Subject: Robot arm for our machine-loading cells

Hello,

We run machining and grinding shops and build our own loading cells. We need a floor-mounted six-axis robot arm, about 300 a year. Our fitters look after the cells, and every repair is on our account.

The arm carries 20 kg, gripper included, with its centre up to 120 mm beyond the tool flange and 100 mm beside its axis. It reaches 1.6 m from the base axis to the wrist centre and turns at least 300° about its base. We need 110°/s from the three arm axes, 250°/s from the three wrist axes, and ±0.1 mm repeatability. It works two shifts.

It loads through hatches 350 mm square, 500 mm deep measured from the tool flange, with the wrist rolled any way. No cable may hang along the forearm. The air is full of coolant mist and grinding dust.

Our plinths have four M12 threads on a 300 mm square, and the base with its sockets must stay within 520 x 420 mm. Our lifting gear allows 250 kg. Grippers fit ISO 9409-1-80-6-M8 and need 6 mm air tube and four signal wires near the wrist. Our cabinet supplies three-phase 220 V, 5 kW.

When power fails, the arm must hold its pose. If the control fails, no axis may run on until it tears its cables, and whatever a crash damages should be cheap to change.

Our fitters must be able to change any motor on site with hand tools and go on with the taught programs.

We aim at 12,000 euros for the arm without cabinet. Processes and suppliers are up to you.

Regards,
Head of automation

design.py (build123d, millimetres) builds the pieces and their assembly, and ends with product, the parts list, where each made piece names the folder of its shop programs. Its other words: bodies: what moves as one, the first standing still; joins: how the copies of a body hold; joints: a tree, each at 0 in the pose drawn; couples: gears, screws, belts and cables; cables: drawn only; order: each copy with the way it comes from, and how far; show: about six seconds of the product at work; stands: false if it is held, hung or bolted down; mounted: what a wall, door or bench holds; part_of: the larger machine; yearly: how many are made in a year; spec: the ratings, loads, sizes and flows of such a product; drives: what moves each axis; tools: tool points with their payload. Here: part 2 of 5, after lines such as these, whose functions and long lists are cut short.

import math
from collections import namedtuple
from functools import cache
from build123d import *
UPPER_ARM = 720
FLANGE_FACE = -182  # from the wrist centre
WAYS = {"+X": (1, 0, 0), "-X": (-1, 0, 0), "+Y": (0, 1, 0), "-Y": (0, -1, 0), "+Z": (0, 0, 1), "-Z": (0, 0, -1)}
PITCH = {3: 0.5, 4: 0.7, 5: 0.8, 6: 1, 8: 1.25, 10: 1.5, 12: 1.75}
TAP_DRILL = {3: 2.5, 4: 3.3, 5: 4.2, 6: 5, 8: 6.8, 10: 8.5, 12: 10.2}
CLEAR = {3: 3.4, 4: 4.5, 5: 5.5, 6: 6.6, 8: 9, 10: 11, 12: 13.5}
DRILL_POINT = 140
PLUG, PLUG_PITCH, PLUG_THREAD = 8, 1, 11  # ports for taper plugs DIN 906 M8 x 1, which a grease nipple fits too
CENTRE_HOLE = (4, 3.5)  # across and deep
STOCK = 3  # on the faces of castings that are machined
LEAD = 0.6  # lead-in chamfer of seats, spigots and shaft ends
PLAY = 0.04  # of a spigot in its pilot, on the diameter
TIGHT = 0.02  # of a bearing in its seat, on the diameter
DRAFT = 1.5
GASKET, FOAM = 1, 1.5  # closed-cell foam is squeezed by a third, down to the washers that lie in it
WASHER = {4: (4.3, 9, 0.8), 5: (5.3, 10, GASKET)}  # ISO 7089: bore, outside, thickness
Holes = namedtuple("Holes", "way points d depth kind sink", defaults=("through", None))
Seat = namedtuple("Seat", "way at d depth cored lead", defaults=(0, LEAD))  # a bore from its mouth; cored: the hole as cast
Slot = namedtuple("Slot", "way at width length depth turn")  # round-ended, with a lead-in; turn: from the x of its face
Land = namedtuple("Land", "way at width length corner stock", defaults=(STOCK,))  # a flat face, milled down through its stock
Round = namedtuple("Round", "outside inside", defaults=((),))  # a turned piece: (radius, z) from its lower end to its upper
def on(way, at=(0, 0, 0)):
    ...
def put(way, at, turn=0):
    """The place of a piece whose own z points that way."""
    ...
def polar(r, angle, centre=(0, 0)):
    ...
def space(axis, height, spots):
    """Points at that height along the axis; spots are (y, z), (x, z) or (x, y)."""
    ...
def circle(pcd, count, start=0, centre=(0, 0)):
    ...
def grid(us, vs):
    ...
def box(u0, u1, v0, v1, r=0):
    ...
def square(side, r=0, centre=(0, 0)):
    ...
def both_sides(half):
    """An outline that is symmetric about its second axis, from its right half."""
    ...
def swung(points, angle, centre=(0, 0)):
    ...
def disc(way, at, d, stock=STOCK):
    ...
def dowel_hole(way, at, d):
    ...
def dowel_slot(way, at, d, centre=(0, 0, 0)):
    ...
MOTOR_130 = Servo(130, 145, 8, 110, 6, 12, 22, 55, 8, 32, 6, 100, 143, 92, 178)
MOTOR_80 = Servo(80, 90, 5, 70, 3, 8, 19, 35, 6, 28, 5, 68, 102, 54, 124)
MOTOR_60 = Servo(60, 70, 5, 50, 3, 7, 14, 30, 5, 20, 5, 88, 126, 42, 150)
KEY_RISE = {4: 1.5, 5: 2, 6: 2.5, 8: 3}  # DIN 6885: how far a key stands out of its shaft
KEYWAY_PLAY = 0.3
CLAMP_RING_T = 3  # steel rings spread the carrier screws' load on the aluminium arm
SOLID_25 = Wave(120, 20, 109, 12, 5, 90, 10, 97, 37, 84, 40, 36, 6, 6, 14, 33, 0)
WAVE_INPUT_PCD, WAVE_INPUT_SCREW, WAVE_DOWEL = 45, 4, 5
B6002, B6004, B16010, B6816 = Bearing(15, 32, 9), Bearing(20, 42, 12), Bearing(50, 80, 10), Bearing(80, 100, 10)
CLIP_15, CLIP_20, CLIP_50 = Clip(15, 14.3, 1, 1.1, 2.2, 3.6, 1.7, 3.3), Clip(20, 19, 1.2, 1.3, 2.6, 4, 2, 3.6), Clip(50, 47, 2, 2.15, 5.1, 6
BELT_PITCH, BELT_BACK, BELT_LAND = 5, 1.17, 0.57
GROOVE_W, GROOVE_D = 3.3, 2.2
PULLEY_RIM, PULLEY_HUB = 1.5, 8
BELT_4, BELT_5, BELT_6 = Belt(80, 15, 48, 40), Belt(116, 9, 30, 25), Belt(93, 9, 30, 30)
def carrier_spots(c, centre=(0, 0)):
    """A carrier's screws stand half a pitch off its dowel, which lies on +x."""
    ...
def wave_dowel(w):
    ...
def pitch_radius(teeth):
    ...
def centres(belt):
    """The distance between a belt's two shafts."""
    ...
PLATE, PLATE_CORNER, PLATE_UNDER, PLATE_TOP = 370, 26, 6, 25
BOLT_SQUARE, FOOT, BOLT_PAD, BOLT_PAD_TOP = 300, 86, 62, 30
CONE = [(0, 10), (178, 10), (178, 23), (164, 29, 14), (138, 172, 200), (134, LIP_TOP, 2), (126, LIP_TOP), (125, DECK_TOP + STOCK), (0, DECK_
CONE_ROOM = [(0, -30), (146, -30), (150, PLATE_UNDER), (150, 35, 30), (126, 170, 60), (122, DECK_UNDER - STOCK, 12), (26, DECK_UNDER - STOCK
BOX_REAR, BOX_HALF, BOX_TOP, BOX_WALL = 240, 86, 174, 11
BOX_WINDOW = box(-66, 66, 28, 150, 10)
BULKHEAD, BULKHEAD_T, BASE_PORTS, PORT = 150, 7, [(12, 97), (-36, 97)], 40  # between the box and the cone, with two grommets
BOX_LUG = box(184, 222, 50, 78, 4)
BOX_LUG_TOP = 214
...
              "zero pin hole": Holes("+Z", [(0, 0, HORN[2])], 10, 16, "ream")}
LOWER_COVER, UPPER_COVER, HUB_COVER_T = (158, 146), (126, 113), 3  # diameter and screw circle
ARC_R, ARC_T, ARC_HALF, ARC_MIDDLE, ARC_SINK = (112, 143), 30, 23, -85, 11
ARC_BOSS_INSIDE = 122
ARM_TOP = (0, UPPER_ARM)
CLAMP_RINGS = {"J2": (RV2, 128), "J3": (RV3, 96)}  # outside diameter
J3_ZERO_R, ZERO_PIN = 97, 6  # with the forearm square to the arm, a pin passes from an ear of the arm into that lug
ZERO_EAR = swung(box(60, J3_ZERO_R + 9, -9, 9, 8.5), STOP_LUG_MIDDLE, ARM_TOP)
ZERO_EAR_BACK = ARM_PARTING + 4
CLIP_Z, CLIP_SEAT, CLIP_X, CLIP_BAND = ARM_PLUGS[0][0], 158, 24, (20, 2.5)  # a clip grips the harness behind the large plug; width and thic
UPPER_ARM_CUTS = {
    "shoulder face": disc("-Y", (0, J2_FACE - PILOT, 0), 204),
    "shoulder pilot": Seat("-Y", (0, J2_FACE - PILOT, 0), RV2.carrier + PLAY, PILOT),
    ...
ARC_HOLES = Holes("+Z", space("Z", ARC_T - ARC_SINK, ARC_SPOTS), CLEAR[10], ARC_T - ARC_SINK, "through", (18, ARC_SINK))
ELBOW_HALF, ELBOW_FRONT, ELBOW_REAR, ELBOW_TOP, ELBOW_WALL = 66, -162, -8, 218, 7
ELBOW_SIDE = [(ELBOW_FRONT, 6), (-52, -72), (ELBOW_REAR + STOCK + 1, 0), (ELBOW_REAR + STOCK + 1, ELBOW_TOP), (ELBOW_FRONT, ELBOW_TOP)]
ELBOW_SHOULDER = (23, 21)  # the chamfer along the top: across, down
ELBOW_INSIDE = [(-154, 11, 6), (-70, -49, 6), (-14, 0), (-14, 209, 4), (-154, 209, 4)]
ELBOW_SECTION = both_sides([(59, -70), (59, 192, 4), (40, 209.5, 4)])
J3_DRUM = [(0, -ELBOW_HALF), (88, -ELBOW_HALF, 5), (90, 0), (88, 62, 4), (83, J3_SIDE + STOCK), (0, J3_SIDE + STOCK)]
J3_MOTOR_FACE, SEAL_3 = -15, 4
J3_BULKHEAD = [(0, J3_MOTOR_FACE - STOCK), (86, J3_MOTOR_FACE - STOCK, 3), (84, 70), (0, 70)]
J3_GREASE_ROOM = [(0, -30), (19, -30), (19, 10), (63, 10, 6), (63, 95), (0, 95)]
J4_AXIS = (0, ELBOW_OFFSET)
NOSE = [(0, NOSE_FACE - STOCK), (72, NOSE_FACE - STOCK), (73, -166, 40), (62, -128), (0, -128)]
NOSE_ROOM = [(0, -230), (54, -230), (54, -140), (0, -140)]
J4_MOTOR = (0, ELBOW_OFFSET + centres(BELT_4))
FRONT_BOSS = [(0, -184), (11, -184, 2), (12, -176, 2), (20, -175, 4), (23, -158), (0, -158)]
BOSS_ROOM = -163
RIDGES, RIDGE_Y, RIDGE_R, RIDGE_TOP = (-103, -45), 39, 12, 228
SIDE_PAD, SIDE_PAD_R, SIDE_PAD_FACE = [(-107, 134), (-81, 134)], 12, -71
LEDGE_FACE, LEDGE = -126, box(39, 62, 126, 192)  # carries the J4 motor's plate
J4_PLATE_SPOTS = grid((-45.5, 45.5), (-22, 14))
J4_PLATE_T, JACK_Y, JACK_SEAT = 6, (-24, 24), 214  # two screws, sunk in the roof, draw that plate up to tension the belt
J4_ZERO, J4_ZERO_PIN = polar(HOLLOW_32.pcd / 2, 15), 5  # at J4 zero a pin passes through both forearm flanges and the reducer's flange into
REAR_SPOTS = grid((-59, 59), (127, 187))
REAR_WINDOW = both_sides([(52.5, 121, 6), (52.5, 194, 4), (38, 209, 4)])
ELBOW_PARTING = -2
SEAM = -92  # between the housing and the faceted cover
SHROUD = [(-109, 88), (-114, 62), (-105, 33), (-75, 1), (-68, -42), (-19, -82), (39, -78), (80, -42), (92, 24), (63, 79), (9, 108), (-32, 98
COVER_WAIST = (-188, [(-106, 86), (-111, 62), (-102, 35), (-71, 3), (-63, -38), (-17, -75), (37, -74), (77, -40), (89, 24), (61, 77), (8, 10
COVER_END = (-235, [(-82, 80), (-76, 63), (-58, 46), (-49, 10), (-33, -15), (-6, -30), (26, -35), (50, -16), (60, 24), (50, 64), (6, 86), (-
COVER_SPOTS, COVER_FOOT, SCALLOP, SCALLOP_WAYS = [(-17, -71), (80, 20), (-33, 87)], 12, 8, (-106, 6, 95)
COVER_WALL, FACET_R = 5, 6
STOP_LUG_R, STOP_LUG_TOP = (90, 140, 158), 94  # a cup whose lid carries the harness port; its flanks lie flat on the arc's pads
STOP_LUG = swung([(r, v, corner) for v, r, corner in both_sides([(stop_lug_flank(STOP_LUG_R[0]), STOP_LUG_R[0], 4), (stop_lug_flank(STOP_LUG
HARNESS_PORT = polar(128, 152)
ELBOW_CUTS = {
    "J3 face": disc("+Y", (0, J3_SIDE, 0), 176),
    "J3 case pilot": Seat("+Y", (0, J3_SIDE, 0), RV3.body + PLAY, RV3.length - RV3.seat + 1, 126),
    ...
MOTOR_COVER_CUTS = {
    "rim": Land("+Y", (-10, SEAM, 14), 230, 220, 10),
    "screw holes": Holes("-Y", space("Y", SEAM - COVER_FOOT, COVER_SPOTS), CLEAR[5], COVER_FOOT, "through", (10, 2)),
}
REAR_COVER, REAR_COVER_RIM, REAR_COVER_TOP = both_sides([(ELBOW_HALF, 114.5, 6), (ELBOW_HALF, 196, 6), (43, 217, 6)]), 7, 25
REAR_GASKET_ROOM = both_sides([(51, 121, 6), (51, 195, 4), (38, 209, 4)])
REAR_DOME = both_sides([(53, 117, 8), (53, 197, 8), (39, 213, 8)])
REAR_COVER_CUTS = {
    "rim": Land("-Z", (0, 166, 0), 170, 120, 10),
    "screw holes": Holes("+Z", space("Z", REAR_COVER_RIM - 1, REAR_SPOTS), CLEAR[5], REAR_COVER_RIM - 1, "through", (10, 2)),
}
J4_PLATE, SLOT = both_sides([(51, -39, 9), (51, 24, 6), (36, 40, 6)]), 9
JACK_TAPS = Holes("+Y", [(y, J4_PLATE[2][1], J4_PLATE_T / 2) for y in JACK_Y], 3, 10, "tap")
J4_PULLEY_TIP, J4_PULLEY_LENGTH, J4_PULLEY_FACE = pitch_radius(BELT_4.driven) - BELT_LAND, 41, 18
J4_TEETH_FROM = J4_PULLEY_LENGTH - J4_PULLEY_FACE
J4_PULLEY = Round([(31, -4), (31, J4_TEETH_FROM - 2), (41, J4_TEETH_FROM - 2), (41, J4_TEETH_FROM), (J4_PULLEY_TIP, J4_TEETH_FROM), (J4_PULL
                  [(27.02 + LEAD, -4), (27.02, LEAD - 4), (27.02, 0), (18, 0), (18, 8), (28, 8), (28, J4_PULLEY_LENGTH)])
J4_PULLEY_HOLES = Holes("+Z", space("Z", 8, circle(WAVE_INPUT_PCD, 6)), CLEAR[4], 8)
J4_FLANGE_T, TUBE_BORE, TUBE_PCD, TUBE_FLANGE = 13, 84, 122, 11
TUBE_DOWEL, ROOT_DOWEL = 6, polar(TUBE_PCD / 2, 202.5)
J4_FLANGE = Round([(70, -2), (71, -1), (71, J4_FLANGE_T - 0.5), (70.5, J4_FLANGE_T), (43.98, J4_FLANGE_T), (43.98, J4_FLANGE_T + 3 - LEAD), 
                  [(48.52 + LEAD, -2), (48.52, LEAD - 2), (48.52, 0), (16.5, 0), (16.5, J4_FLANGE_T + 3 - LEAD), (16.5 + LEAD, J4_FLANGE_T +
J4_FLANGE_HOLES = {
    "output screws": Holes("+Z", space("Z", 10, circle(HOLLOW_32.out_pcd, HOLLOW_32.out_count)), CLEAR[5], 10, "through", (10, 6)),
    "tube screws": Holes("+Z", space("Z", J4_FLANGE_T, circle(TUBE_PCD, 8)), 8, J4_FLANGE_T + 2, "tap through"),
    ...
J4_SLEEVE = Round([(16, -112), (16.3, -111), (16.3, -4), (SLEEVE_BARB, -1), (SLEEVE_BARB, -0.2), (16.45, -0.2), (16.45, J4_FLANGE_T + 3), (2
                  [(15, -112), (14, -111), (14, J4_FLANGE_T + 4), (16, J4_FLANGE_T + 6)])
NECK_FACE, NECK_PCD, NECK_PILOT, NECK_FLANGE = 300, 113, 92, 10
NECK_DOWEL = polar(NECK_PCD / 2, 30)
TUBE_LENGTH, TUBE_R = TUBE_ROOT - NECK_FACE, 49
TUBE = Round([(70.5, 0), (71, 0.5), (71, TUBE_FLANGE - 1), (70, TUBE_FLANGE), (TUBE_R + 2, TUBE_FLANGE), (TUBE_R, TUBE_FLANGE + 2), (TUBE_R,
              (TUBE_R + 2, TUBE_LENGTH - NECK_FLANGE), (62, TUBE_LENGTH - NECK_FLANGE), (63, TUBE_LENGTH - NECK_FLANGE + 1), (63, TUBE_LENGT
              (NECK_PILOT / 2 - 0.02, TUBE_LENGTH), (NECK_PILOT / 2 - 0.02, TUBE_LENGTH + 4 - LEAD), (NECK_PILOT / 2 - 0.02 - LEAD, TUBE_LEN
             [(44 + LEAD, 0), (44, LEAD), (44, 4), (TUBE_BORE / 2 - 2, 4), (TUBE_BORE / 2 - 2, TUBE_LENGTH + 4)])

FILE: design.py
TUBE_HOLES = {
    "root screws": Holes("-Z", space("Z", 0, circle(TUBE_PCD, 8)), CLEAR[8], TUBE_FLANGE),
    "root dowel": dowel_slot("-Z", (*ROOT_DOWEL, 0), TUBE_DOWEL),
    "zero pin hole": Holes("-Z", [(*J4_ZERO, 0)], CLEAR[J4_ZERO_PIN], TUBE_FLANGE),
    "neck screws": Holes("+Z", space("Z", TUBE_LENGTH, circle(NECK_PCD, 6)), CLEAR[6], NECK_FLANGE),
    "neck dowel": dowel_hole("+Z", (*NECK_DOWEL, TUBE_LENGTH), TUBE_DOWEL),
}
Oval = namedtuple("Oval", "side way front front_r screws")  # one side of the fork, and its cover
OVAL_REAR, OVAL_R, OVAL_WALL, OVAL_SCREW_IN, FORK_HALF = 206, 77, 14, 6.5, 99
OVAL_SCREW_R = OVAL_R - OVAL_SCREW_IN
NEAR = Oval(-1, "-Y", -11, OVAL_R, [(-11 - OVAL_SCREW_R, 0), *grid((97,), (-OVAL_SCREW_R, OVAL_SCREW_R)), (OVAL_REAR + OVAL_SCREW_R, 0)])
FAR = Oval(1, "+Y", 0, 68, [*grid((48,), (-63.5, 63.5)), *grid((148,), (-68, 68)), (OVAL_REAR + OVAL_SCREW_R, 0)])
SIDES = {"near": NEAR, "far": FAR}
OVAL_RIM = 6
OVAL_DOME = [(2, 4), (5, 14), (10, 23), (18, 30.5), (25, 34), (31, 35)]  # in from the rim, and height
OVAL_HOLLOW = [(13, -8), (13.5, 2), (14.5, 13), (18, 22.5), (25, 28), (34, 30)]
THROAT_HALF, THROAT = 67, [(-120, -100), (161, -100), (156, -61, 20), (114, -19, 20), (114, 19, 20), (156, 61, 20), (161, 100), (-120, 100)]
FORK_BOSS, FORK_BOSS_R = 54, 61
NECK = both_sides([(66.5, -64, 36), (69, 0), (66.5, 64, 36)])
MOTOR_ROOM = [(121, -16, 8), (163, -58, 8), (165, -69, 5), (236, -69, 30), (274, -30, 20), (274, 30, 20), (236, 69, 30), (165, 69, 5), (163, 58, 8), (121, 16, 8)]
BELT_FLOOR, PLATE_FLOOR, MOTOR_ROOM_HALF, PLATE_FLOOR_FROM = 77, 92, 84, 112
J5_MOTOR, J6_MOTOR, MOTOR_WINDOW, WRIST_BELT_Y = centres(BELT_5), centres(BELT_6), 75, 108
WRIST_PLATE, WRIST_PLATE_T = [(-33, -54, 9), (12, -54, 9), (35, -28, 9), (35, 28, 9), (12, 54, 9), (-33, 54, 9)], 5
WRIST_PLATE_SPOTS = grid((-14, 4), (-45, 45))
WRIST_FLAT = 52
J5_FACE = WRIST_FLAT - 2
J5_SEAT = J5_FACE + SOLID_25.out_z - SOLID_25.flange
SERVICE_X, SERVICE_PLATE, SERVICE_T, SERVICE_TOP = 190, (64, 44), 3, OVAL_R + 1
SERVICE_SPOTS = grid((-26, 26), (-16, 16))
SERVICE_PORTS, SERVICE_THREADS = [(2, -7), (-14, 8)], (10, 8)  # air, and a socket for the tool's signals
AIR_SWIVEL = 60  # the air elbow swivels; it is set toward the near side, clear of the socket and of the wrist's sweep
J5_ZERO = polar(OVAL_SCREW_R, 165, (NEAR.front, 0))  # with the flange straight ahead, a pin passes from under the near cover's rim into the wrist body
CUP_D, CUP_SEAT, CUP_FLANGE, CUP_PCD = 90, 75, (112, 5), 102  # the cup that holds the trunnion's bearing; two screws in its jack threads draw both off
FORK_CUTS = {
    **{f"{name} rim": Land(o.way, (98, o.side * FORK_HALF, 0), 382, 2 * OVAL_R + 10, 10) for name, o in SIDES.items()},
    "J5 flange seat": disc("+Y", (0, J5_SEAT, 0), SOLID_25.od + 1, FORK_HALF - J5_SEAT),
    "J5 pilot": Seat("+Y", (0, J5_SEAT, 0), SOLID_25.collar + PLAY, J5_SEAT - FORK_BOSS + 1, 90),
    "J5 screws": Holes("+Y", space("Y", J5_SEAT, circle(SOLID_25.pcd, SOLID_25.count)), 5, J5_SEAT - FORK_BOSS, "tap through"),
    "cup face": disc("-Y", (0, -CUP_SEAT, 0), CUP_FLANGE[0] + 2, BELT_FLOOR - CUP_SEAT),
    "cup bore": Seat("-Y", (0, -CUP_SEAT, 0), CUP_D + PLAY, CUP_SEAT - FORK_BOSS + 1, 84),
    "cup screws": Holes("-Y", space("Y", -CUP_SEAT, circle(CUP_PCD, 4, 45)), 4, 11, "tap"),
    "zero pin hole": Holes("-Y", space("Y", -FORK_HALF, [J5_ZERO]), ZERO_PIN, FORK_HALF - THROAT_HALF, "ream through"),
    **{f"{name} plate screws": Holes(way, space("Y", side * PLATE_FLOOR, [(x + u, v) for u, v in WRIST_PLATE_SPOTS]), 4, 10, "tap")
       for name, way, side, x in (("far", "+Y", 1, J5_MOTOR), ("near", "-Y", -1, J6_MOTOR))},
    **{f"{name} cover screws": Holes(o.way, space("Y", o.side * FORK_HALF, o.screws), 5, 11, "tap") for name, o in SIDES.items()},
    "neck": Land("+X", (NECK_FACE, 0, 0), 150, 140, 10),
    "neck pilot": Seat("+X", (NECK_FACE, 0, 0), NECK_PILOT, 5, 80),
    "neck screws": Holes("+X", space("X", NECK_FACE, circle(NECK_PCD, 6)), 6, 12, "tap"),
    "neck dowel": dowel_hole("+X", (NECK_FACE, NECK_DOWEL[0], -NECK_DOWEL[1]), TUBE_DOWEL),
    "service pad": Land("+Z", (SERVICE_X, 0, SERVICE_TOP), SERVICE_PLATE[0] + 16, SERVICE_PLATE[1] + 16, 10),
    "service port": Seat("+Z", (SERVICE_X - 5, 0, SERVICE_TOP), 40, 10, 0, 0),
    "service screws": Holes("+Z", space("Z", SERVICE_TOP, [(SERVICE_X + u, v) for u, v in SERVICE_SPOTS]), 4, 8, "tap"),
}


def oval_cuts(o):
    return {"rim": Land("-Z", (98, 0, 0), 382, 2 * OVAL_R + 10, 10), "screw holes": Holes("+Z", space("Z", OVAL_RIM - 1, o.screws), CLEAR[5], OVAL_RIM - 1, "through", (10, 22))}


# ---------------------------------------------------------------- Wrist; the tool points to -z
WRIST_R, WRIST_END, BARREL_R, SEAT_RING_T = 64, -116, 62, 6
J6_SEAT = WRIST_END - SEAT_RING_T
J6_FACE = J6_SEAT - SOLID_25.out_z
WRIST_FLAT_TO = -101
WRIST_WALL_FACE, J6_BEARING = 36, -54
RETAINER_FACE, RETAINER, RETAINER_SPOTS = J6_BEARING - B6004.width, (37, 62, 3), circle(52, 3, 90)  # takes the mitre gear's thrust
BARREL_ROOM = [(0, -75), (23, -75), (23, -40), (51, -40, 8), (51, WRIST_WALL_FACE - STOCK, 8), (0, WRIST_WALL_FACE - STOCK)]
WRIST_ROOM = [(0, -140), (44, -140), (44, -100), (36, RETAINER_FACE - STOCK, 8), (16, RETAINER_FACE - STOCK), (16, -40), (0, -40)]
TRUNNION_NOSE, TRUNNION_PCD = 52, 66
NOTCH, NOTCH_DEPTH, NOTCH_LENGTH = 5, 2, 8  # at J6 zero a stepped blade lies in two notches, on the far side of wrist body and tool flange
WRIST_CUTS = {
    **{f"{name} flat": Land(way, (0, side * WRIST_FLAT, (WRIST_FLAT_TO + 80) / 2), 140, 80 - WRIST_FLAT_TO, 62, WRIST_R + 1 - WRIST_FLAT) for name, way, side in (("far", "+Y", 1), ("near", "-Y", -1))},
    "J5 pilot": Seat("+Y", (0, WRIST_FLAT, 0), SOLID_25.out_d + PLAY, WRIST_FLAT - J5_FACE),
    "J5 screws": Holes("+Y", space("Y", J5_FACE, circle(SOLID_25.out_pcd, SOLID_25.out_count)), CLEAR[6], J5_FACE - WRIST_WALL_FACE + STOCK),
    "J5 dowel": dowel_hole("+Y", space("Y", J5_FACE, [wave_dowel(SOLID_25)])[0], WAVE_DOWEL),
    "zero pin hole": Holes("-Y", [(-J5_ZERO[1], -WRIST_FLAT, J5_ZERO[0])], ZERO_PIN, 8, "ream"),
    "grease inlet": Holes("+Z", [(0, -10, BARREL_R)], PLUG, 14, "plug"),
    "grease outlet": Holes("+X", [(BARREL_R, -10, 0)], PLUG, 14, "plug"),
    "zero notch": Land("-Z", (0, WRIST_R - NOTCH_DEPTH + NOTCH_LENGTH / 2, WRIST_END + NOTCH_LENGTH), NOTCH, NOTCH_LENGTH, 2, NOTCH_LENGTH),
    "trunnion bore": Seat("-Y", (0, -WRIST_FLAT, 0), TRUNNION_NOSE + PLAY, 13, 46),
    "screw face": disc("-Y", (0, WRIST_WALL_FACE, 0), 49),
    "trunnion screws": Holes("-Y", space("Y", -WRIST_FLAT, circle(TRUNNION_PCD, 6)), 4, 12, "tap through"),
    "end": disc("-Z", (0, 0, WRIST_END), 136),
    "ring pilot": Seat("-Z", (0, 0, WRIST_END), 98, 5, 88),
    "retainer face": disc("-Z", (0, 0, RETAINER_FACE), RETAINER[1] + 1),
    "retainer screws": Holes("-Z", space("Z", RETAINER_FACE, RETAINER_SPOTS), 4, 8, "tap"),
    "bearing seat": Seat("-Z", (0, 0, RETAINER_FACE), B6004.od - TIGHT, B6004.width, 32),
    "gear way": Seat("-Z", (0, 0, J6_BEARING), 39, 9, 32, 0),
    "J6 screws": Holes("-Z", space("Z", WRIST_END, circle(SOLID_25.pcd, SOLID_25.count, 15)), 5, 10, "tap"),
}
SEAT_RING = Round([(62.5, -SEAT_RING_T), (63, 0.5 - SEAT_RING_T), (63, -0.5), (62.5, 0), (48.98, 0), (48.98, 4 - LEAD), (48.98 - LEAD, 4)],
                  [(45.02 + LEAD, -SEAT_RING_T), (45.02, LEAD - SEAT_RING_T), (45.02, 4)])
SEAT_RING_HOLES = Holes("+Z", space("Z", 0, circle(SOLID_25.pcd, SOLID_25.count, 15)), CLEAR[5], SEAT_RING_T)
# Tool flange, with its z toward the tool, to ISO 9409-1-80-6-M8: recess 50 H7 and 6 clear of the screws, dowel 8 H7
FLANGE_T, FLANGE_WEB = J6_FACE - FLANGE_FACE, 8
TOOL_FLANGE = Round([(49, -2), (50, -1), (50, FLANGE_T - 1), (49, FLANGE_T)],
                    [(42.02 + LEAD, -2), (42.02, LEAD - 2), (42.02, 0), (10, 0), (10, FLANGE_WEB), (25, FLANGE_WEB), (25, FLANGE_T - LEAD), (25 + LEAD, FLANGE_T)])
TOOL_FLANGE_HOLES = {
    "output screws": Holes("+Z", space("Z", FLANGE_WEB, circle(SOLID_25.out_pcd, SOLID_25.out_count)), CLEAR[6], FLANGE_WEB),
    "tool screws": Holes("+Z", space("Z", FLANGE_T, circle(80, 6, 30)), 8, 12, "tap"),
    "dowel": Holes("+Z", [(40, 0, FLANGE_T)], 8, 10, "ream"),
    "output dowel": Holes("+Z", [(*wave_dowel(SOLID_25), FLANGE_WEB)], WAVE_DOWEL, FLANGE_WEB, "ream through"),
}
FLANGE_NOTCH = Land("+Z", (0, NOTCH_DEPTH - NOTCH_LENGTH / 2 - TOOL_FLANGE.outside[1][0], FLANGE_T - NOTCH_LENGTH), NOTCH, NOTCH_LENGTH, 2, NOTCH_LENGTH)
# The J6 train; the trunnion's and the shafts' z runs outward from the wrist centre. The barrel is filled with grease between sealed bearings
MITRE_MODULE, MITRE_TEETH, MITRE_BACK, MITRE_FACE, MITRE_BORE, MITRE_HUB, MITRE_KEY = 1.5, 24, 30, 7, 12, 26, 4
MITRE_FRONT, MITRE_THINNING = 14, 0.08
SHIM = (MITRE_BORE, 18, 0.5)  # DIN 988, behind each gear, picked in steps of 0.1 to set the mesh
MITRE_SHOULDER = MITRE_BACK + SHIM[2]
INNER_BEARING, OUTER_BEARING, TRUNNION_BEARING, TRUNNION_FLANGE = 32, 88, 66, 8
TRUNNION_END, SEAT_6002 = OUTER_BEARING + B6002.width, (B6002.od - TIGHT) / 2
TRUNNION = Round([(26 - LEAD, INNER_BEARING), (26, INNER_BEARING + LEAD), (26, WRIST_FLAT), (38, WRIST_FLAT), (38, WRIST_FLAT + TRUNNION_FLANGE), (28, WRIST_FLAT + TRUNNION_FLANGE),
                  (28, TRUNNION_BEARING), (25, TRUNNION_BEARING), (25, 82), (23, 84), (23, TRUNNION_END)],
                 [(SEAT_6002 + LEAD, INNER_BEARING), (SEAT_6002, INNER_BEARING + LEAD), (SEAT_6002, INNER_BEARING + B6002.width), (14, INNER_BEARING + B6002.width), (14, OUTER_BEARING),
                  (SEAT_6002, OUTER_BEARING), (SEAT_6002, TRUNNION_END - LEAD), (SEAT_6002 + LEAD, TRUNNION_END)])
TRUNNION_HOLES = Holes("+Z", space("Z", WRIST_FLAT + TRUNNION_FLANGE, circle(TRUNNION_PCD, 6)), CLEAR[4], TRUNNION_FLANGE)
CUP_END, CUP_LIP, SEAT_16010 = CUP_SEAT + CUP_FLANGE[1], TRUNNION_BEARING - 3, (B16010.od - TIGHT) / 2
CUP_R = (CUP_D - PLAY) / 2  # with twice the usual play, the cup finds the J5 axis before its screws are tightened
BEARING_CUP = Round([(CUP_R - LEAD, CUP_LIP), (CUP_R, CUP_LIP + LEAD), (CUP_R, CUP_SEAT), (CUP_FLANGE[0] / 2, CUP_SEAT), (CUP_FLANGE[0] / 2, CUP_END - 0.5), (CUP_FLANGE[0] / 2 - 0.5, CUP_END)],
                    [(37.5, CUP_LIP), (37.5, TRUNNION_BEARING), (SEAT_16010, TRUNNION_BEARING), (SEAT_16010, CUP_END - LEAD), (SEAT_16010 + LEAD, CUP_END)])
CUP_HOLES = {
    "screw holes": Holes("+Z", space("Z", CUP_END, circle(CUP_PCD, 4, 45)), CLEAR[4], CUP_FLANGE[1]),
    "jack threads": Holes("+Z", space("Z", CUP_END, circle(CUP_PCD, 2)), 4, CUP_FLANGE[1], "tap through"),
}
PULLEY_START = WRIST_BELT_Y - BELT_5.width / 2 - 1 - PULLEY_RIM
CROSS_SHAFT = Round([(5.99 - LEAD, MITRE_FRONT), (5.99, MITRE_FRONT + LEAD), (5.99, MITRE_SHOULDER), (9.5, MITRE_SHOULDER), (9.5, INNER_BEARING), (7.5, INNER_BEARING), (7.5, PULLEY_START),
                     (6.99, PULLEY_START), (6.99, 123 - LEAD), (6.99 - LEAD, 123)], [(0, 123 - CENTRE_HOLE[1]), (CENTRE_HOLE[0] / 2, 123)])
CROSS_KEYS = [(MITRE_KEY, 22, 12, 6), (5, 112, 18, 7)]  # width, middle, length, the shaft's radius there
J6_SOCKET_END, J6_SOCKET_FLOOR = -J6_SEAT - SOLID_25.depth - 2, -J6_SEAT - SOLID_25.reach - 5
J6_SHAFT = Round([(5.99 - LEAD, MITRE_FRONT), (5.99, MITRE_FRONT + LEAD), (5.99, MITRE_SHOULDER), (9, MITRE_SHOULDER), (9, 48), (10, 50), (10, B6004.width - J6_BEARING),
                  (12.5, B6004.width - J6_BEARING), (12.5, J6_SOCKET_END - LEAD), (12.5 - LEAD, J6_SOCKET_END)],
                 [(0, J6_SOCKET_FLOOR), (7.01, J6_SOCKET_FLOOR), (7.01, J6_SOCKET_END - LEAD), (7.01 + LEAD, J6_SOCKET_END)])
J6_KEYWAY = J6_SOCKET_END - 22
J6_RELIEF_D, J6_RELIEF = 19, 3  # the groove that ends this blind keyway


# ---------------------------------------------------------------- Features
def across(axis, height):
    return {"X": Plane.YZ.offset(height), "Y": Plane.XZ.offset(-height), "Z": Plane.XY.offset(height)}[axis]


def outline(points, plane=Plane.XY):
    """A polygon; a third number rounds that corner."""
    area = sum(a[0] * b[1] - a[1] * b[0] for a, b in zip(points, [*points[1:], points[0]]))
    with BuildSketch(plane) as sketch:
        Polygon(*[p[:2] for p in (points if area > 0 else points[::-1])], align=None)
        for u, v, *r in points:
            if r and r[0]:
                fillet(sketch.vertices().sort_by_distance((u, v, 0))[0], r[0])
    return sketch.sketch


def inset(points, by):
    """The polygon with each side moved inward."""
    sense = math.copysign(1, sum(a[0] * b[1] - a[1] * b[0] for a, b in zip(points, [*points[1:], points[0]])))
    moved = []
    for k, p in enumerate(points):
        before, after = (Vector(p[:2]) - Vector(points[k - 1][:2])).normalized(), (Vector(points[(k + 1) % len(points)][:2]) - Vector(p[:2])).normalized()
        step = Vector(-before.Y - after.Y, before.X + after.X) * (sense * by / (1 + before.dot(after)))
        moved.append((p[0] + step.X, p[1] + step.Y, *(max(r - by, 2) if r else 0 for r in p[2:])))
    return moved


def prism(points, axis, start, end, draft=0, edge=0, mode=Mode.ADD):
    """An outline drawn along an axis, with draft and a rounded far edge."""
    way = Vector(WAYS["+" + axis]) * math.copysign(1, end - start)
    with BuildPart() as lump:
        if draft:
            loft([outline(points, across(axis, start)), outline(inset(points, abs(end - start) * math.tan(math.radians(draft))), across(axis, end))], ruled=True)
        else:
            extrude(outline(points, across(axis, start)), abs(end - start), dir=way)
        if edge:
            fillet(lump.faces().sort_by(Axis((0, 0, 0), way))[-1].edges(), edge)
    add(lump.part, mode=mode)


def turned(profile, axis="Z", centre=(0, 0), mode=Mode.ADD):
    """A profile of (radius, height) turned about a line along the axis."""
    plane = on("+" + axis, space(axis, 0, [centre])[0])
    revolve(outline(profile, Plane(plane.origin, plane.x_dir, -plane.y_dir)), Axis(plane.origin, plane.z_dir), mode=mode)


def rod(d, start, end, axis="Z", centre=(0, 0), mode=Mode.ADD):
    turned([(0, start), (d / 2, start), (d / 2, end), (0, end)], axis, centre, mode)


def blend(builder, radius):
    """Fillets the corner where the last feature meets the body."""
    fillet(builder.edges(Select.NEW), radius)


def lathe(piece):
    """A turned piece from its outside and its bore."""
    low, high = piece.outside[0][1], piece.outside[-1][1]
    blind = [(0, low)] if piece.inside and piece.inside[0][0] == 0 else []
    turned([*piece.outside, *(piece.inside[::-1] or [(0, high), (0, low)]), *blind])


def hole_profile(holes):
    """(radius, height above the face) of one hole; threads stand at their major diameter."""
    r, depth, cone = holes.d / 2, holes.depth, math.tan(math.radians(90 - DRILL_POINT / 2))
    top = [(0, holes.sink[1]), (holes.sink[0] / 2, holes.sink[1]), (holes.sink[0] / 2, 0), (r, 0)] if holes.sink else [(0, 1), (r, 1)]
    if holes.kind.endswith("through"):
        return [*top, (r, -depth - 1), (0, -depth - 1)]
    if holes.kind == "blind":
        return [*top, (r, -depth), (0, -depth - r * cone)]
    if holes.kind == "plug":
        core = r - PLUG_PITCH / 2
        return [*top, (r, -PLUG_THREAD), (core, -PLUG_THREAD), (core, -depth), (0, -depth - core * cone)]
    core, run_out = (TAP_DRILL[holes.d] / 2, 2 * PITCH[holes.d]) if holes.kind == "tap" else (r - 0.1, 1)
    return [*top, (r, -depth), (core, -depth), (core, -depth - run_out), (0, -depth - run_out - core * cone)]


def machine(*features):
    """Cuts lands, seats, slots and holes."""
    for f in features:
        with BuildPart() as cutter:
            if isinstance(f, Holes):
                turned(hole_profile(f))
            elif isinstance(f, Seat):
                mouth = [(0, 1), (f.d / 2 + f.lead, 1), (f.d / 2 + f.lead, 0), (f.d / 2, -f.lead)] if f.lead else [(0, 1), (f.d / 2, 1)]
                turned([*mouth, (f.d / 2, -f.depth), (0, -f.depth)])
            elif isinstance(f, Slot):
                with BuildSketch() as flanks:
                    SlotOverall(f.length, f.width, f.turn)
                extrude(flanks.sketch, -f.depth)
                with BuildSketch() as mouth:
                    SlotOverall(f.length + 2 * LEAD, f.width + 2 * LEAD, f.turn)
                extrude(mouth.sketch, -LEAD, taper=45)
            elif f.corner == f.width / 2:
                rod(f.width, 0, f.stock + 0.5)
            else:
                prism(box(-f.width / 2, f.width / 2, -f.length / 2, f.length / 2, f.corner), "Z", 0, f.stock + 0.5)
        with Locations(*[put(f.way, p) for p in (f.points if isinstance(f, Holes) else [f.at])]):
            add(cutter.part, mode=Mode.SUBTRACT)


def pierce(spots, d, start, end):
    with BuildSketch(Plane.XY.offset(start)) as holes:
        with Locations(*spots):
            Circle(d / 2)
    extrude(holes.sketch, end - start, mode=Mode.SUBTRACT)


def sheet(points, thickness, spots=(), d=0):
    prism(points, "Z", 0, thickness)
    if spots:
        pierce(spots, d, 0, thickness)


def ring(bore, outside, thickness):
    turned(box(bore / 2, outside / 2, 0, thickness))


def oval(o, by, plane=Plane.XY):
    """The outline of one side of the fork, moved inward."""
    front, rear = o.front_r - by, OVAL_R - by
    touch = 90 + math.degrees(math.asin((rear - front) / (OVAL_REAR - o.front)))
    with BuildSketch(plane) as sketch:
        with BuildLine():
            nose = ThreePointArc(*[polar(front, a, (o.front, 0)) for a in (touch, 180, -touch)])
            tail = ThreePointArc(*[polar(rear, a, (OVAL_REAR, 0)) for a in (-touch, 0, touch)])
            Line(nose @ 1, tail @ 0)
            Line(tail @ 1, nose @ 0)
        make_face()
    return sketch.sketch


def sector(radii, start, end, plane=Plane.XY, centre=(0, 0)):
    with BuildSketch(plane) as sketch:
        with BuildLine():
            for r in radii:
                ThreePointArc(*[polar(r, a, centre) for a in (start, (start + end) / 2, end)])
            for a in (start, end):
                Line(*[polar(r, a, centre) for r in radii])
        make_face()
    return sketch.sketch


def key(width, length, middle, radius, mode=Mode.ADD):
    """A round-ended parallel key on the +x side of a shaft, or its seat."""
    with BuildSketch(Plane.YZ.offset(radius + KEY_RISE[width] - min(width, 7))) as sketch:
        with Locations((0, middle)):
            SlotOverall(length, width, rotation=90)
    extrude(sketch.sketch, min(width, 7), mode=mode)


def keyway(width, radius, start, end):
    prism(box(0, radius + KEY_RISE[width] + KEYWAY_PLAY, -width / 2 - 0.01, width / 2 + 0.01), "Z", start, end, mode=Mode.SUBTRACT)


def groove(clip, start):
    turned(box(clip.groove / 2, clip.shaft / 2 + 1, start, start + clip.width), mode=Mode.SUBTRACT)


def flank(module, teeth, backlash, steps=5):
    """(radius, half angle of the tooth) up a 20 degree involute, from where it starts to the tip."""
    pitch, pressure = module * teeth / 2, math.radians(20)
    base, involute = pitch * math.cos(pressure), lambda a: math.tan(a) - a
    low = max(base, pitch - module)
    radii = [low + (pitch + module - low) * (k / steps) ** 1.3 for k in range(steps + 1)]
    return [(r, math.degrees((math.pi * module / 2 - backlash) / (2 * pitch) + involute(pressure) - involute(math.acos(base / r)))) for r in radii]


def cut_teeth(teeth, face):
    side, half = flank(MODULE, teeth, BACKLASH), 180 / teeth
    root = MODULE * (teeth / 2 - 1.25)
    foot = (half - side[0][1]) * 0.45
    with BuildSketch() as gap:
        with BuildLine():
            for s in (-1, 1):
                Spline(*[polar(r, half + s * (half - a)) for r, a in side])
                Polyline(polar(side[0][0], half + s * (half - side[0][1])), polar(root + 0.2, half + s * 1.7 * foot), polar(root, half + s * foot), polar(root, half))
                Line(polar(side[-1][0], half + s * (half - side[-1][1])), polar(side[-1][0] + 1, half))
        make_face()
    with BuildSketch() as gaps:
        with PolarLocations(0, teeth):
            add(gap.sketch)
    extrude(gaps.sketch, face, dir=(0, 0, 1), mode=Mode.SUBTRACT)


def cut_grooves(teeth, start, face):
    tip = pitch_radius(teeth) - BELT_LAND
    with BuildSketch(Plane.XY.offset(start)) as grooves:
        with PolarLocations(tip - GROOVE_D + 2, teeth):
            SlotOverall(4, GROOVE_W)
    extrude(grooves.sketch, face, mode=Mode.SUBTRACT)


# ---------------------------------------------------------------- Castings: each has an outside with its stock, and a room that cores leave
@cache
def base_outside():
    with BuildPart() as base:
        prism(square(PLATE, PLATE_CORNER), "Z", PLATE_UNDER, PLATE_TOP, 2, 4)
        for x, y in BOLTS:
            inward = (PLATE - FOOT) / BOLT_SQUARE - 0.004
            prism(square(FOOT, PLATE_CORNER - 1, (x * inward, y * inward)), "Z", PLATE_UNDER, -STOCK, 3)
            prism(square(BOLT_PAD, PLATE_CORNER - 4, (x, y)), "Z", PLATE_TOP - 4, BOLT_PAD_TOP + 2, 3)
            blend(base, 4)
        turned(CONE)
        prism(box(90, BOX_REAR + 6, -BOX_HALF, BOX_HALF, 14), "Z", PLATE_UNDER, BOX_TOP, DRAFT, 8)
        blend(base, 6)
        for side in (-1, 1):
            prism([(x, side * y, r) for x, y, r in BOX_LUG], "Z", BOX_TOP - 8, BOX_LUG_TOP, 2, 1.5)
            blend(base, 6)
        turned(POST_BOSS, "Z", (POST_X, 0))
        blend(base, 6)
    return base.part


@cache
def base_room():
    with BuildPart() as room:
        for front, rear in ((90, BULKHEAD), (BULKHEAD + BULKHEAD_T, BOX_REAR - BOX_WALL - 2)):
            prism(box(front, rear, BOX_WALL + 5 - BOX_HALF, BOX_HALF - BOX_WALL - 5, 8), "Z", PLATE_UNDER + BOX_WALL, BOX_TOP - BOX_WALL, 0, 5)
        prism(BOX_WINDOW, "X", BOX_REAR - 20, BOX_REAR + 35)
        for block in (box(BULKHEAD + 1, POST_BLOCK_FACE, -POST_BLOCK_HALF, POST_BLOCK_HALF, 4), box(POST_X - POST_RIB_HALF, POST_X + POST_RIB_HALF, -BOX_HALF, BOX_HALF)):
            prism(block, "Z", BOX_TOP, POST_FOOT - 8, 0, 3, Mode.SUBTRACT)
        turned(CONE_ROOM)
    return room.part


def make_base():
    with BuildPart() as base:
        add(base_outside())
        add(base_room(), mode=Mode.SUBTRACT)
        machine(*BASE.values())
    return base.part

@cache
def turret_outside():
    with BuildPart() as gusset:
        prism(GUSSET, "Y", -90, 40)
        prism(GUSSET_EDGE, "X", -300, -80, mode=Mode.INTERSECT)
    with BuildPart() as turret:
        turned(DRUM)
        for angle, reach, half, corner in RIM_LUGS:
            prism(swung(box(110, reach, -half, half, corner), angle), "Z", TURRET_UNDER - STOCK, RIM_LUG_TOP, 2, 2)
            blend(turret, 3)
        turned(PINION_BOSS, "Z", PINION)
        blend(turret, 3)
        turned([(0, GREASE_Y), (14, GREASE_Y, 2), (16, GREASE_Y + 14), (0, GREASE_Y + 14)], "Y", (PINION[0], GREASE_Z))
        blend(turret, 6)
        prism(square(PAD, 6, PINION), "Z", PAD_TOP + STOCK, PAD_UNDER, 0, 3)
        turned(CHEEK, "Y", SHOULDER)
        prism(CHEEK_WEB, "Y", -8, 24)
        add(gusset.part)
        prism(REAR_RIB, "X", *REAR_RIB_X)
        prism(ZERO_LUG, "Y", 8, ZERO_LUG_FACE, 0, 2)
        blend(turret, 6)
        prism(BRACKET, "Y", CHEEK_FACE + STOCK, BRACKET_FACE)
        for at, turn in BLOCKS:
            prism(swung(block_outline(BLOCK_WALL, 8), turn, at), "Y", CHEEK_FACE + STOCK, BLOCK_LUG_FACE, 0, 3)
    return turret.part


@cache
def turret_room():
    with BuildPart() as room:
        turned(DRUM_ROOM)
        turned(PINION_ROOM, "Z", PINION)
        turned(CHEEK_ROOM, "Y", SHOULDER)
    return room.part


def make_turret():
    with BuildPart() as turret:
        add(turret_outside())
        add(turret_room(), mode=Mode.SUBTRACT)
        machine(*TURRET.values())
        for pocket in BLOCK_POCKETS:
            prism(pocket, "Y", BLOCK_FLOOR, CHEEK_FACE + STOCK, mode=Mode.SUBTRACT)
    return turret.part


def arm_beam(wall):
    sections = []
    for z, half, back in ARM_ROWS:
        z = min(max(z, wall), UPPER_ARM - wall)
        lean = math.tan(math.radians(2.5))
        corners = [(half - lean * (ARM_PARTING - ARM_INNER), ARM_INNER, ARM_CORNERS[0]), (half, ARM_PARTING), (half - lean * (back - ARM_PARTING), back, ARM_CORNERS[1])]
        if wall:
            corners = [(half - wall - 1, ARM_INNER + wall, 6), (half - wall - 1, back - wall, ARM_CORNERS[1] - wall)]
        sections.append(outline(both_sides(corners), across("Z", z)))
    loft(sections)


@cache
def upper_arm_outside():
    with BuildPart() as arm:
        arm_beam(0)
        prism(ARM_LUG, "Y", ARM_INNER + 3, ARM_LUG_FACE, 3)
        blend(arm, ARM_LUG_BLEND)
        turned(LOWER_HUB, "Y")
        fillet(arm.edges(Select.NEW).filter_by_position(Axis.Y, ARM_LUG_FACE + 1, LOWER_BACK), 10)
        turned(UPPER_HUB, "Y", ARM_TOP)
        for face in (J3_FACE - PILOT - STOCK, ZERO_EAR_BACK):
            prism(ZERO_EAR, "Y", ARM_PARTING, face, 3)
        prism(swung(box(ARC_R[0] - 4, ARC_R[1] + 4, -31, 31, 8), ARC_MIDDLE, ARM_TOP), "Y", ARM_INNER + 2, J3_FACE - PILOT - STOCK, 5)
        blend(arm, 5)
    return arm.part


@cache
def upper_arm_room():
    with BuildPart() as room:
        arm_beam(ARM_WALL)
        rod(140, ARM_INNER, UPPER_FLOOR + STOCK + 1, "Y", ARM_TOP, Mode.SUBTRACT)
        prism(swung(box(*ARC_R, -27, 27, 8), ARC_MIDDLE, ARM_TOP), "Y", ARM_INNER, ARC_BOSS_INSIDE, 5, mode=Mode.SUBTRACT)
        rod(CLIP_BAND[0] + 4, CLIP_SEAT, LOWER_BACK, "Y", (0, CLIP_Z), Mode.SUBTRACT)
        prism(LUG_BACKING, "X", -ARM_ROWS[0][1], ARM_ROWS[0][1], mode=Mode.SUBTRACT)
        turned(LOWER_ROOM, "Y")
        turned(UPPER_ROOM, "Y", ARM_TOP)
        for z, d in ARM_PLUGS:
            turned([(0, 80), (d / 2 - 4, 80), (d / 2 - 3, ARM_INNER), (d / 2 - 3, ARM_PARTING), (0, ARM_PARTING)], "Y", (0, z))
    return room.part


def make_upper_arm():
    with BuildPart() as arm:
        add(upper_arm_outside())
        add(upper_arm_room(), mode=Mode.SUBTRACT)
        prism(HORN_POCKET, "Y", HORN_FLOOR, ARM_LUG_FACE - 1, mode=Mode.SUBTRACT)
        machine(*UPPER_ARM_CUTS.values())
    return arm.part


def facets(points, y, by=0):
    return outline([(x, z, FACET_R - by / 2) for x, z in inset(points, by)], across("Y", y))


@cache
def elbow_outside():
    with BuildPart() as half:
        extrude(outline(ELBOW_SIDE, across("Y", 0)), ELBOW_HALF, dir=(0, -1, 0), taper=DRAFT)
        prism([(-ELBOW_HALF - 1, ELBOW_TOP - ELBOW_SHOULDER[1] - 2), (ELBOW_SHOULDER[0] - ELBOW_HALF + 1, ELBOW_TOP), (-ELBOW_HALF - 1, ELBOW_TOP)], "X", ELBOW_FRONT - 1, 10, mode=Mode.SUBTRACT)
        fillet([e for e in half.edges() if e.center().Y < -1 and e.center().X < ELBOW_REAR - 5], 5)
        for x in RIDGES:
            prism(box(x - RIDGE_R - 1.5, x + RIDGE_R + 1.5, 200, RIDGE_TOP + 1.2, 3), "Y", 0, -RIDGE_Y, DRAFT)
            rod(2 * RIDGE_R, 196, RIDGE_TOP, "Z", (x, -RIDGE_Y))
    with BuildPart() as elbow:
        add(half.part)
        mirror(about=Plane.XZ)
        turned(J3_DRUM, "Y")
        turned(NOSE, "X", J4_AXIS)
        blend(elbow, 6)
        turned(FRONT_BOSS, "X", J4_MOTOR)
        blend(elbow, 3)
        loft([facets(SHROUD, ELBOW_PARTING, -3), facets(SHROUD, SEAM - STOCK)], ruled=True)
        (x0, z), (x1, _) = SIDE_PAD
        prism(box(x0 - SIDE_PAD_R, x1 + SIDE_PAD_R, z - SIDE_PAD_R, z + SIDE_PAD_R, SIDE_PAD_R - 0.5), "Y", 1 - ELBOW_HALF, SIDE_PAD_FACE, 5, 1.5)
        blend(elbow, 3)
        prism(STOP_LUG, "Y", ELBOW_HALF - 1, STOP_LUG_TOP, DRAFT, 1.5)
        blend(elbow, 2)
    return elbow.part


@cache
def elbow_room():
    with BuildPart() as room:
        prism(ELBOW_INSIDE, "Y", -ELBOW_HALF, ELBOW_HALF)
        prism(ELBOW_SECTION, "X", ELBOW_FRONT, 0, mode=Mode.INTERSECT)
        prism(REAR_WINDOW, "X", -40, 25)
        for y, z in REAR_SPOTS:
            prism(box(y - 6.4, y + 6.4, z - 7, z + 7), "X", ELBOW_REAR - 17, ELBOW_REAR - 5, mode=Mode.SUBTRACT)
        for side in (-1, 1):
            prism([(side * y, z) for y, z, _ in LEDGE], "X", ELBOW_FRONT, LEDGE_FACE + STOCK, mode=Mode.SUBTRACT)
        extrude(facets(SHROUD, SEAM - 25, ELBOW_WALL - 1), 25 - SEAM + J3_MOTOR_FACE - STOCK - 0.5, dir=(0, 1, 0))
        for spot in COVER_SPOTS:
            rod(2 * SCALLOP + 2, SEAM - STOCK, SEAM + 24, "Y", spot, Mode.SUBTRACT)
        turned(J3_BULKHEAD, "Y", mode=Mode.SUBTRACT)
        turned(J3_GREASE_ROOM, "Y")
        turned(NOSE_ROOM, "X", J4_AXIS)
        rod(28, BOSS_ROOM, -150, "X", J4_MOTOR)
        rod(PORT + 8, 0, STOP_LUG_TOP - ELBOW_WALL, "Y", HARNESS_PORT)
    return room.part


def make_elbow_housing():
    with BuildPart() as elbow:
        add(elbow_outside())
        add(elbow_room(), mode=Mode.SUBTRACT)
        machine(*ELBOW_CUTS.values())
    return elbow.part


def scallops(r, start):
    """Open grooves down the faceted cover, for its screws."""
    for spot, way in zip(COVER_SPOTS, SCALLOP_WAYS):
        prism(swung(box(-r, 40, -r, r, r - 0.5), way, spot), "Y", start, COVER_END[0] - 1, -DRAFT, mode=Mode.SUBTRACT)


@cache
def motor_cover_outside():
    with BuildPart() as cover:
        loft([facets(SHROUD, SEAM + STOCK), facets(COVER_WAIST[1], COVER_WAIST[0]), facets(COVER_END[1], COVER_END[0])], ruled=True)
        scallops(SCALLOP, SEAM - COVER_FOOT - 1.6)
    return cover.part


@cache
def motor_cover_room():
    with BuildPart() as room:
        loft([facets(SHROUD, SEAM + STOCK + 1, COVER_WALL + 1), facets(COVER_WAIST[1], COVER_WAIST[0] + 2, COVER_WALL),
              facets(COVER_END[1], COVER_END[0] + COVER_WALL, COVER_WALL - 2)], ruled=True)
        scallops(SCALLOP + COVER_WALL - 1, SEAM + 10)
    return room.part


def make_motor_cover():
    with BuildPart() as cover:
        add(motor_cover_outside())
        add(motor_cover_room(), mode=Mode.SUBTRACT)
        machine(*MOTOR_COVER_CUTS.values())
    return cover.part


@cache
def rear_cover_outside():
    with BuildPart() as cover:
        prism(REAR_COVER, "Z", -STOCK, REAR_COVER_RIM, 2, 1.5)
        prism(REAR_DOME, "Z", REAR_COVER_RIM - 1, REAR_COVER_TOP - 2, 5, 4)
        for z in (140, 165, 190):  # ridges
            prism(box(-38, 38, z - 4, z + 4, 3), "Z", REAR_COVER_TOP - 3, REAR_COVER_TOP, 10)
    return cover.part


@cache
def rear_cover_room():
    with BuildPart() as room:
        prism(inset(REAR_DOME, 4), "Z", -STOCK, REAR_COVER_TOP - 7, 3, 2)
    return room.part


def make_rear_cover():
    with BuildPart() as cover:
        add(rear_cover_outside())
        add(rear_cover_room(), mode=Mode.SUBTRACT)
        machine(*REAR_COVER_CUTS.values())
    return cover.part


@cache
def fork_outside():
    with BuildPart() as fork:
        extrude(oval(NEAR, 0, across("Y", THROAT_HALF)), THROAT_HALF + FORK_HALF + STOCK, dir=(0, -1, 0))
        prism(THROAT, "Y", -THROAT_HALF, THROAT_HALF, mode=Mode.SUBTRACT)
        extrude(oval(FAR, 0, across("Y", THROAT_HALF)), FORK_HALF + STOCK - THROAT_HALF, dir=(0, 1, 0))
        for side in (-1, 1):
            turned([(0, side * FORK_BOSS), (FORK_BOSS_R, side * FORK_BOSS, 2), (FORK_BOSS_R + 2, side * (THROAT_HALF + 1)), (0, side * (THROAT_HALF + 1))], "Y")
        prism(NECK, "X", OVAL_REAR + 20, NECK_FACE + STOCK)
        blend(fork, 8)
        prism(box(SERVICE_X - SERVICE_PLATE[0] / 2, SERVICE_X + SERVICE_PLATE[0] / 2 + 1, -SERVICE_PLATE[1] / 2 - 1, SERVICE_PLATE[1] / 2 + 1, 6), "Z", OVAL_R - 2, SERVICE_TOP + 2, 5)
    return fork.part


@cache
def fork_room():
    with BuildPart() as room:
        for o in (NEAR, FAR):
            extrude(oval(o, OVAL_WALL, across("Y", o.side * BELT_FLOOR)), 45, dir=(0, o.side, 0))
        prism(box(PLATE_FLOOR_FROM, NECK_FACE, -OVAL_R, OVAL_R), "Y", -PLATE_FLOOR - 2, PLATE_FLOOR + 2, mode=Mode.SUBTRACT)
        prism(MOTOR_ROOM, "Y", -MOTOR_ROOM_HALF, MOTOR_ROOM_HALF)
        for side, cored in ((1, FORK_CUTS["J5 pilot"].cored), (-1, FORK_CUTS["cup bore"].cored)):
            prism(box(J6_MOTOR - MOTOR_WINDOW / 2 + 4, J5_MOTOR + MOTOR_WINDOW / 2 - 4, -MOTOR_WINDOW / 2, MOTOR_WINDOW / 2, 8), "Y", side * (THROAT_HALF + 7), side * FORK_HALF)
            rod(cored, side * (FORK_BOSS - 10), side * FORK_HALF, "Y")
        rod(FORK_CUTS["neck pilot"].cored, 250, NECK_FACE + 30, "X")
    return room.part


def make_fork():
    with BuildPart() as fork:
        add(fork_outside())
        add(fork_room(), mode=Mode.SUBTRACT)
        for o in (NEAR, FAR):  # the floors under the motor plates
            extrude(oval(o, OVAL_WALL + 1, across("Y", o.side * PLATE_FLOOR)), STOCK, dir=(0, o.side, 0), mode=Mode.SUBTRACT)
        machine(*FORK_CUTS.values())
    return fork.part


@cache
def oval_cover_outside(side):
    with BuildPart() as cover:
        loft([oval(SIDES[side], -0.3, across("Z", -STOCK)), oval(SIDES[side], 0, across("Z", OVAL_RIM))])
        loft([oval(SIDES[side], by, across("Z", z)) for by, z in OVAL_DOME])
    return cover.part


@cache
def oval_cover_room(side):
    with BuildPart() as room:
        loft([oval(SIDES[side], by, across("Z", z)) for by, z in OVAL_HOLLOW])
    return room.part


def oval_cover(side):
    with BuildPart() as cover:
        add(oval_cover_outside(side))
        add(oval_cover_room(side), mode=Mode.SUBTRACT)
        machine(*oval_cuts(SIDES[side]).values())
    return cover.part


def make_near_cover():
    return oval_cover("near")


def make_far_cover():
    return oval_cover("far")


@cache
def wrist_outside():
    with BuildPart() as wrist:
        turned([(0, WRIST_END - STOCK), (WRIST_R, WRIST_END - STOCK), (WRIST_R, -70, 100), (BARREL_R - 4, -10), (0, -10)])
        turned([(0, -WRIST_FLAT - STOCK), (BARREL_R, -WRIST_FLAT - STOCK, 2), (BARREL_R, WRIST_FLAT + STOCK, 2), (0, WRIST_FLAT + STOCK)], "Y")
    return wrist.part


@cache
def wrist_room():
    with BuildPart() as room:
        turned(BARREL_ROOM, "Y")
        turned(WRIST_ROOM)
    return room.part


def make_wrist_body():
    with BuildPart() as wrist:
        add(wrist_outside())
        add(wrist_room(), mode=Mode.SUBTRACT)
        machine(*WRIST_CUTS.values())
    return wrist.part


# ---------------------------------------------------------------- Turned pieces
def make_stop_post():
    with BuildPart() as post:
        lathe(STOP_POST)
    return post.part


def make_j1_sleeve():
    with BuildPart() as sleeve:
        lathe(J1_SLEEVE)
        machine(J1_SLEEVE_HOLES)
    return sleeve.part


def make_sleeve_bush():
    with BuildPart() as bush:
        lathe(SLEEVE_BUSH)
    return bush.part


def make_j1_wheel():
    with BuildPart() as wheel:
        lathe(J1_WHEEL)
        cut_teeth(WHEEL_TEETH, WHEEL_FACE)
        machine(J1_WHEEL_HOLES)
    return wheel.part


def make_j1_pinion():
    with BuildPart() as pinion:
        lathe(J1_PINION)
        cut_teeth(PINION_TEETH, PINION_FACE)
        rod(PINION_RELIEF_D, PINION_KEYWAY - PINION_RELIEF, PINION_KEYWAY, mode=Mode.SUBTRACT)
        keyway(MOTOR_130.key, MOTOR_130.shaft / 2, PINION_KEYWAY, PINION_LENGTH)
    return pinion.part


def make_j4_pulley():
    with BuildPart() as pulley:
        lathe(J4_PULLEY)
        cut_grooves(BELT_4.driven, J4_TEETH_FROM, J4_PULLEY_FACE)
        machine(J4_PULLEY_HOLES)
    return pulley.part


def make_j4_flange():
    with BuildPart() as flange:
        lathe(J4_FLANGE)
        machine(*J4_FLANGE_HOLES.values())
    return flange.part


def make_j4_sleeve():
    with BuildPart() as sleeve:
        lathe(J4_SLEEVE)
    return sleeve.part


def make_forearm_tube():
    with BuildPart() as tube:
        lathe(TUBE)
        machine(*TUBE_HOLES.values())
    return tube.part


def make_seat_ring():
    with BuildPart() as ring:
        lathe(SEAT_RING)
        machine(SEAT_RING_HOLES)
    return ring.part


def make_tool_flange():
    with BuildPart() as flange:
        lathe(TOOL_FLANGE)
        machine(*TOOL_FLANGE_HOLES.values(), FLANGE_NOTCH)
    return flange.part


def make_trunnion():
    with BuildPart() as trunnion:
        lathe(TRUNNION)
        groove(CLIP_50, TRUNNION_BEARING + B16010.width)
        machine(TRUNNION_HOLES)
    return trunnion.part


def make_bearing_cup():
    with BuildPart() as cup:
        lathe(BEARING_CUP)
        machine(*CUP_HOLES.values())
    return cup.part


def make_cross_shaft():
    with BuildPart() as shaft:
        lathe(CROSS_SHAFT)
        groove(CLIP_15, TRUNNION_END)
        for width, middle, length, radius in CROSS_KEYS:
            key(width, length, middle, radius, Mode.SUBTRACT)
    return shaft.part


def make_j6_shaft():
    with BuildPart() as shaft:
        lathe(J6_SHAFT)
        groove(CLIP_20, -J6_BEARING - CLIP_20.width)
        width, middle, length, radius = CROSS_KEYS[0]
        key(width, length, middle, radius, Mode.SUBTRACT)
        rod(J6_RELIEF_D, J6_KEYWAY - J6_RELIEF, J6_KEYWAY, mode=Mode.SUBTRACT)
        keyway(MOTOR_60.key, SOLID_25.shaft / 2, J6_KEYWAY, J6_SOCKET_END)
    return shaft.part

# ---------------------------------------------------------------- Milled pieces
def make_stop_dog():
    with BuildPart() as dog:
        prism(DOG, "Z", 0, DOG_NOSE_T)
        prism(DOG_TENON, "Z", DOG_NOSE_T, DOG_T)
        machine(DOG_HOLES)
    return dog.part


def make_stop_block():
    with BuildPart() as block:
        prism(block_outline(0, BLOCK_CORNER), "Z", 0, BLOCK[2])
        machine(BLOCK_HOLES)
    return block.part


def make_stop_horn():
    with BuildPart() as horn:
        prism(block_outline(0, BLOCK_CORNER, HORN), "Z", 0, HORN[2])
        machine(*HORN_HOLES.values())
    return horn.part


def make_stop_arc():
    with BuildPart() as arc:
        extrude(sector(ARC_R, -ARC_HALF, ARC_HALF), ARC_T, dir=(0, 0, 1))
        machine(ARC_HOLES)
    return arc.part


# ---------------------------------------------------------------- Sheet pieces
NAME_PLATE = box(-RATING_PLATE[0] / 2, RATING_PLATE[0] / 2, -RATING_PLATE[1] / 2, RATING_PLATE[1] / 2, 2)
SERVICE_OUTLINE = box(-SERVICE_PLATE[0] / 2, SERVICE_PLATE[0] / 2, -SERVICE_PLATE[1] / 2, SERVICE_PLATE[1] / 2, 5)
SOCKET_CUTS = [box(s.at[0] - SOCKET_CUT / 2, s.at[0] + SOCKET_CUT / 2, s.at[1] - s.cut / 2, s.at[1] + s.cut / 2, 3) for s in SOCKETS]


def motor_taps(motor, thickness):
    return Holes("+Z", space("Z", thickness, circle(motor.pcd, 4, 45)), motor.screw, thickness, "tap through")


def make_stop_pad():
    with BuildPart() as pad:
        sheet(box(-STOP_PAD[0] / 2, STOP_PAD[0] / 2, -STOP_PAD[1] / 2, STOP_PAD[1] / 2, 2), PAD_T)
    return pad.part


def make_rating_plate():
    with BuildPart() as plate:
        sheet(NAME_PLATE, RATING_PLATE[2], RIVET_SPOTS, CLEAR[RIVET[0]])
    return plate.part


def make_socket_plate():
    with BuildPart() as plate:
        sheet(SOCKET_PLATE, SOCKET_PLATE_T, SOCKET_PLATE_SPOTS, CLEAR[5])
        for cut in SOCKET_CUTS:
            prism(cut, "Z", 0, SOCKET_PLATE_T, mode=Mode.SUBTRACT)
        pierce([AIR_INLET], 12.5, 0, SOCKET_PLATE_T)
        machine(SOCKET_TAPS)
    return plate.part


def make_socket_gasket():
    with BuildPart() as gasket:
        sheet(SOCKET_PLATE, FOAM, SOCKET_PLATE_SPOTS, WASHER[5][1])
        prism(BOX_WINDOW, "Z", 0, FOAM, mode=Mode.SUBTRACT)
    return gasket.part


def make_rear_gasket():
    with BuildPart() as gasket:
        sheet(REAR_COVER, FOAM, REAR_SPOTS, WASHER[5][1])
        prism(REAR_GASKET_ROOM, "Z", 0, FOAM, mode=Mode.SUBTRACT)
    return gasket.part


def make_motor_gasket():
    with BuildPart() as gasket:
        sheet([(x, z, FACET_R) for x, z in SHROUD], FOAM)
        prism([(x, z, FACET_R) for x, z in inset(SHROUD, ELBOW_WALL - 1)], "Z", 0, FOAM, mode=Mode.SUBTRACT)
        for spot in COVER_SPOTS:
            rod(2 * SCALLOP + 2, 0, FOAM, "Z", spot)
        pierce(COVER_SPOTS, WASHER[5][1], 0, FOAM)
    return gasket.part


def clamp_ring(c, outside):
    with BuildPart() as plate:
        ring(2 * c.out_pcd - outside - 4, outside, CLAMP_RING_T)
        pierce(carrier_spots(c), c.out_screw + 0.8, 0, CLAMP_RING_T)
    return plate.part


def make_j2_clamp_ring():
    return clamp_ring(*CLAMP_RINGS["J2"])


def make_j3_clamp_ring():
    return clamp_ring(*CLAMP_RINGS["J3"])


def make_bearing_retainer():
    with BuildPart() as plate:
        ring(*RETAINER)
        pierce(RETAINER_SPOTS, CLEAR[4], 0, RETAINER[2])
    return plate.part


def hub_cover(d, pcd):
    with BuildPart() as cover:
        rod(d, 0, HUB_COVER_T)
        pierce(circle(pcd, 4, 45), CLEAR[4], 0, HUB_COVER_T)
        pierce([(0, 0)], PORT, 0, HUB_COVER_T)
    return cover.part


def make_lower_hub_cover():
    return hub_cover(*LOWER_COVER)


def make_upper_hub_cover():
    return hub_cover(*UPPER_COVER)


def motor_plate(points, thickness, motor, spots, slide, *jacks):
    """The slots let the motor slide to tension its belt."""
    with BuildPart() as plate:
        sheet(points, thickness, [(0, 0)], motor.spigot + 0.4)
        with BuildSketch():
            with Locations(*spots):
                SlotOverall(SLOT, CLEAR[4], rotation=slide)
        extrude(amount=thickness, mode=Mode.SUBTRACT)
        machine(motor_taps(motor, thickness), *jacks)
    return plate.part


def make_j4_motor_plate():
    return motor_plate(J4_PLATE, J4_PLATE_T, MOTOR_80, J4_PLATE_SPOTS, 90, JACK_TAPS)


def make_wrist_motor_plate():
    return motor_plate(WRIST_PLATE, WRIST_PLATE_T, MOTOR_60, WRIST_PLATE_SPOTS, 0)
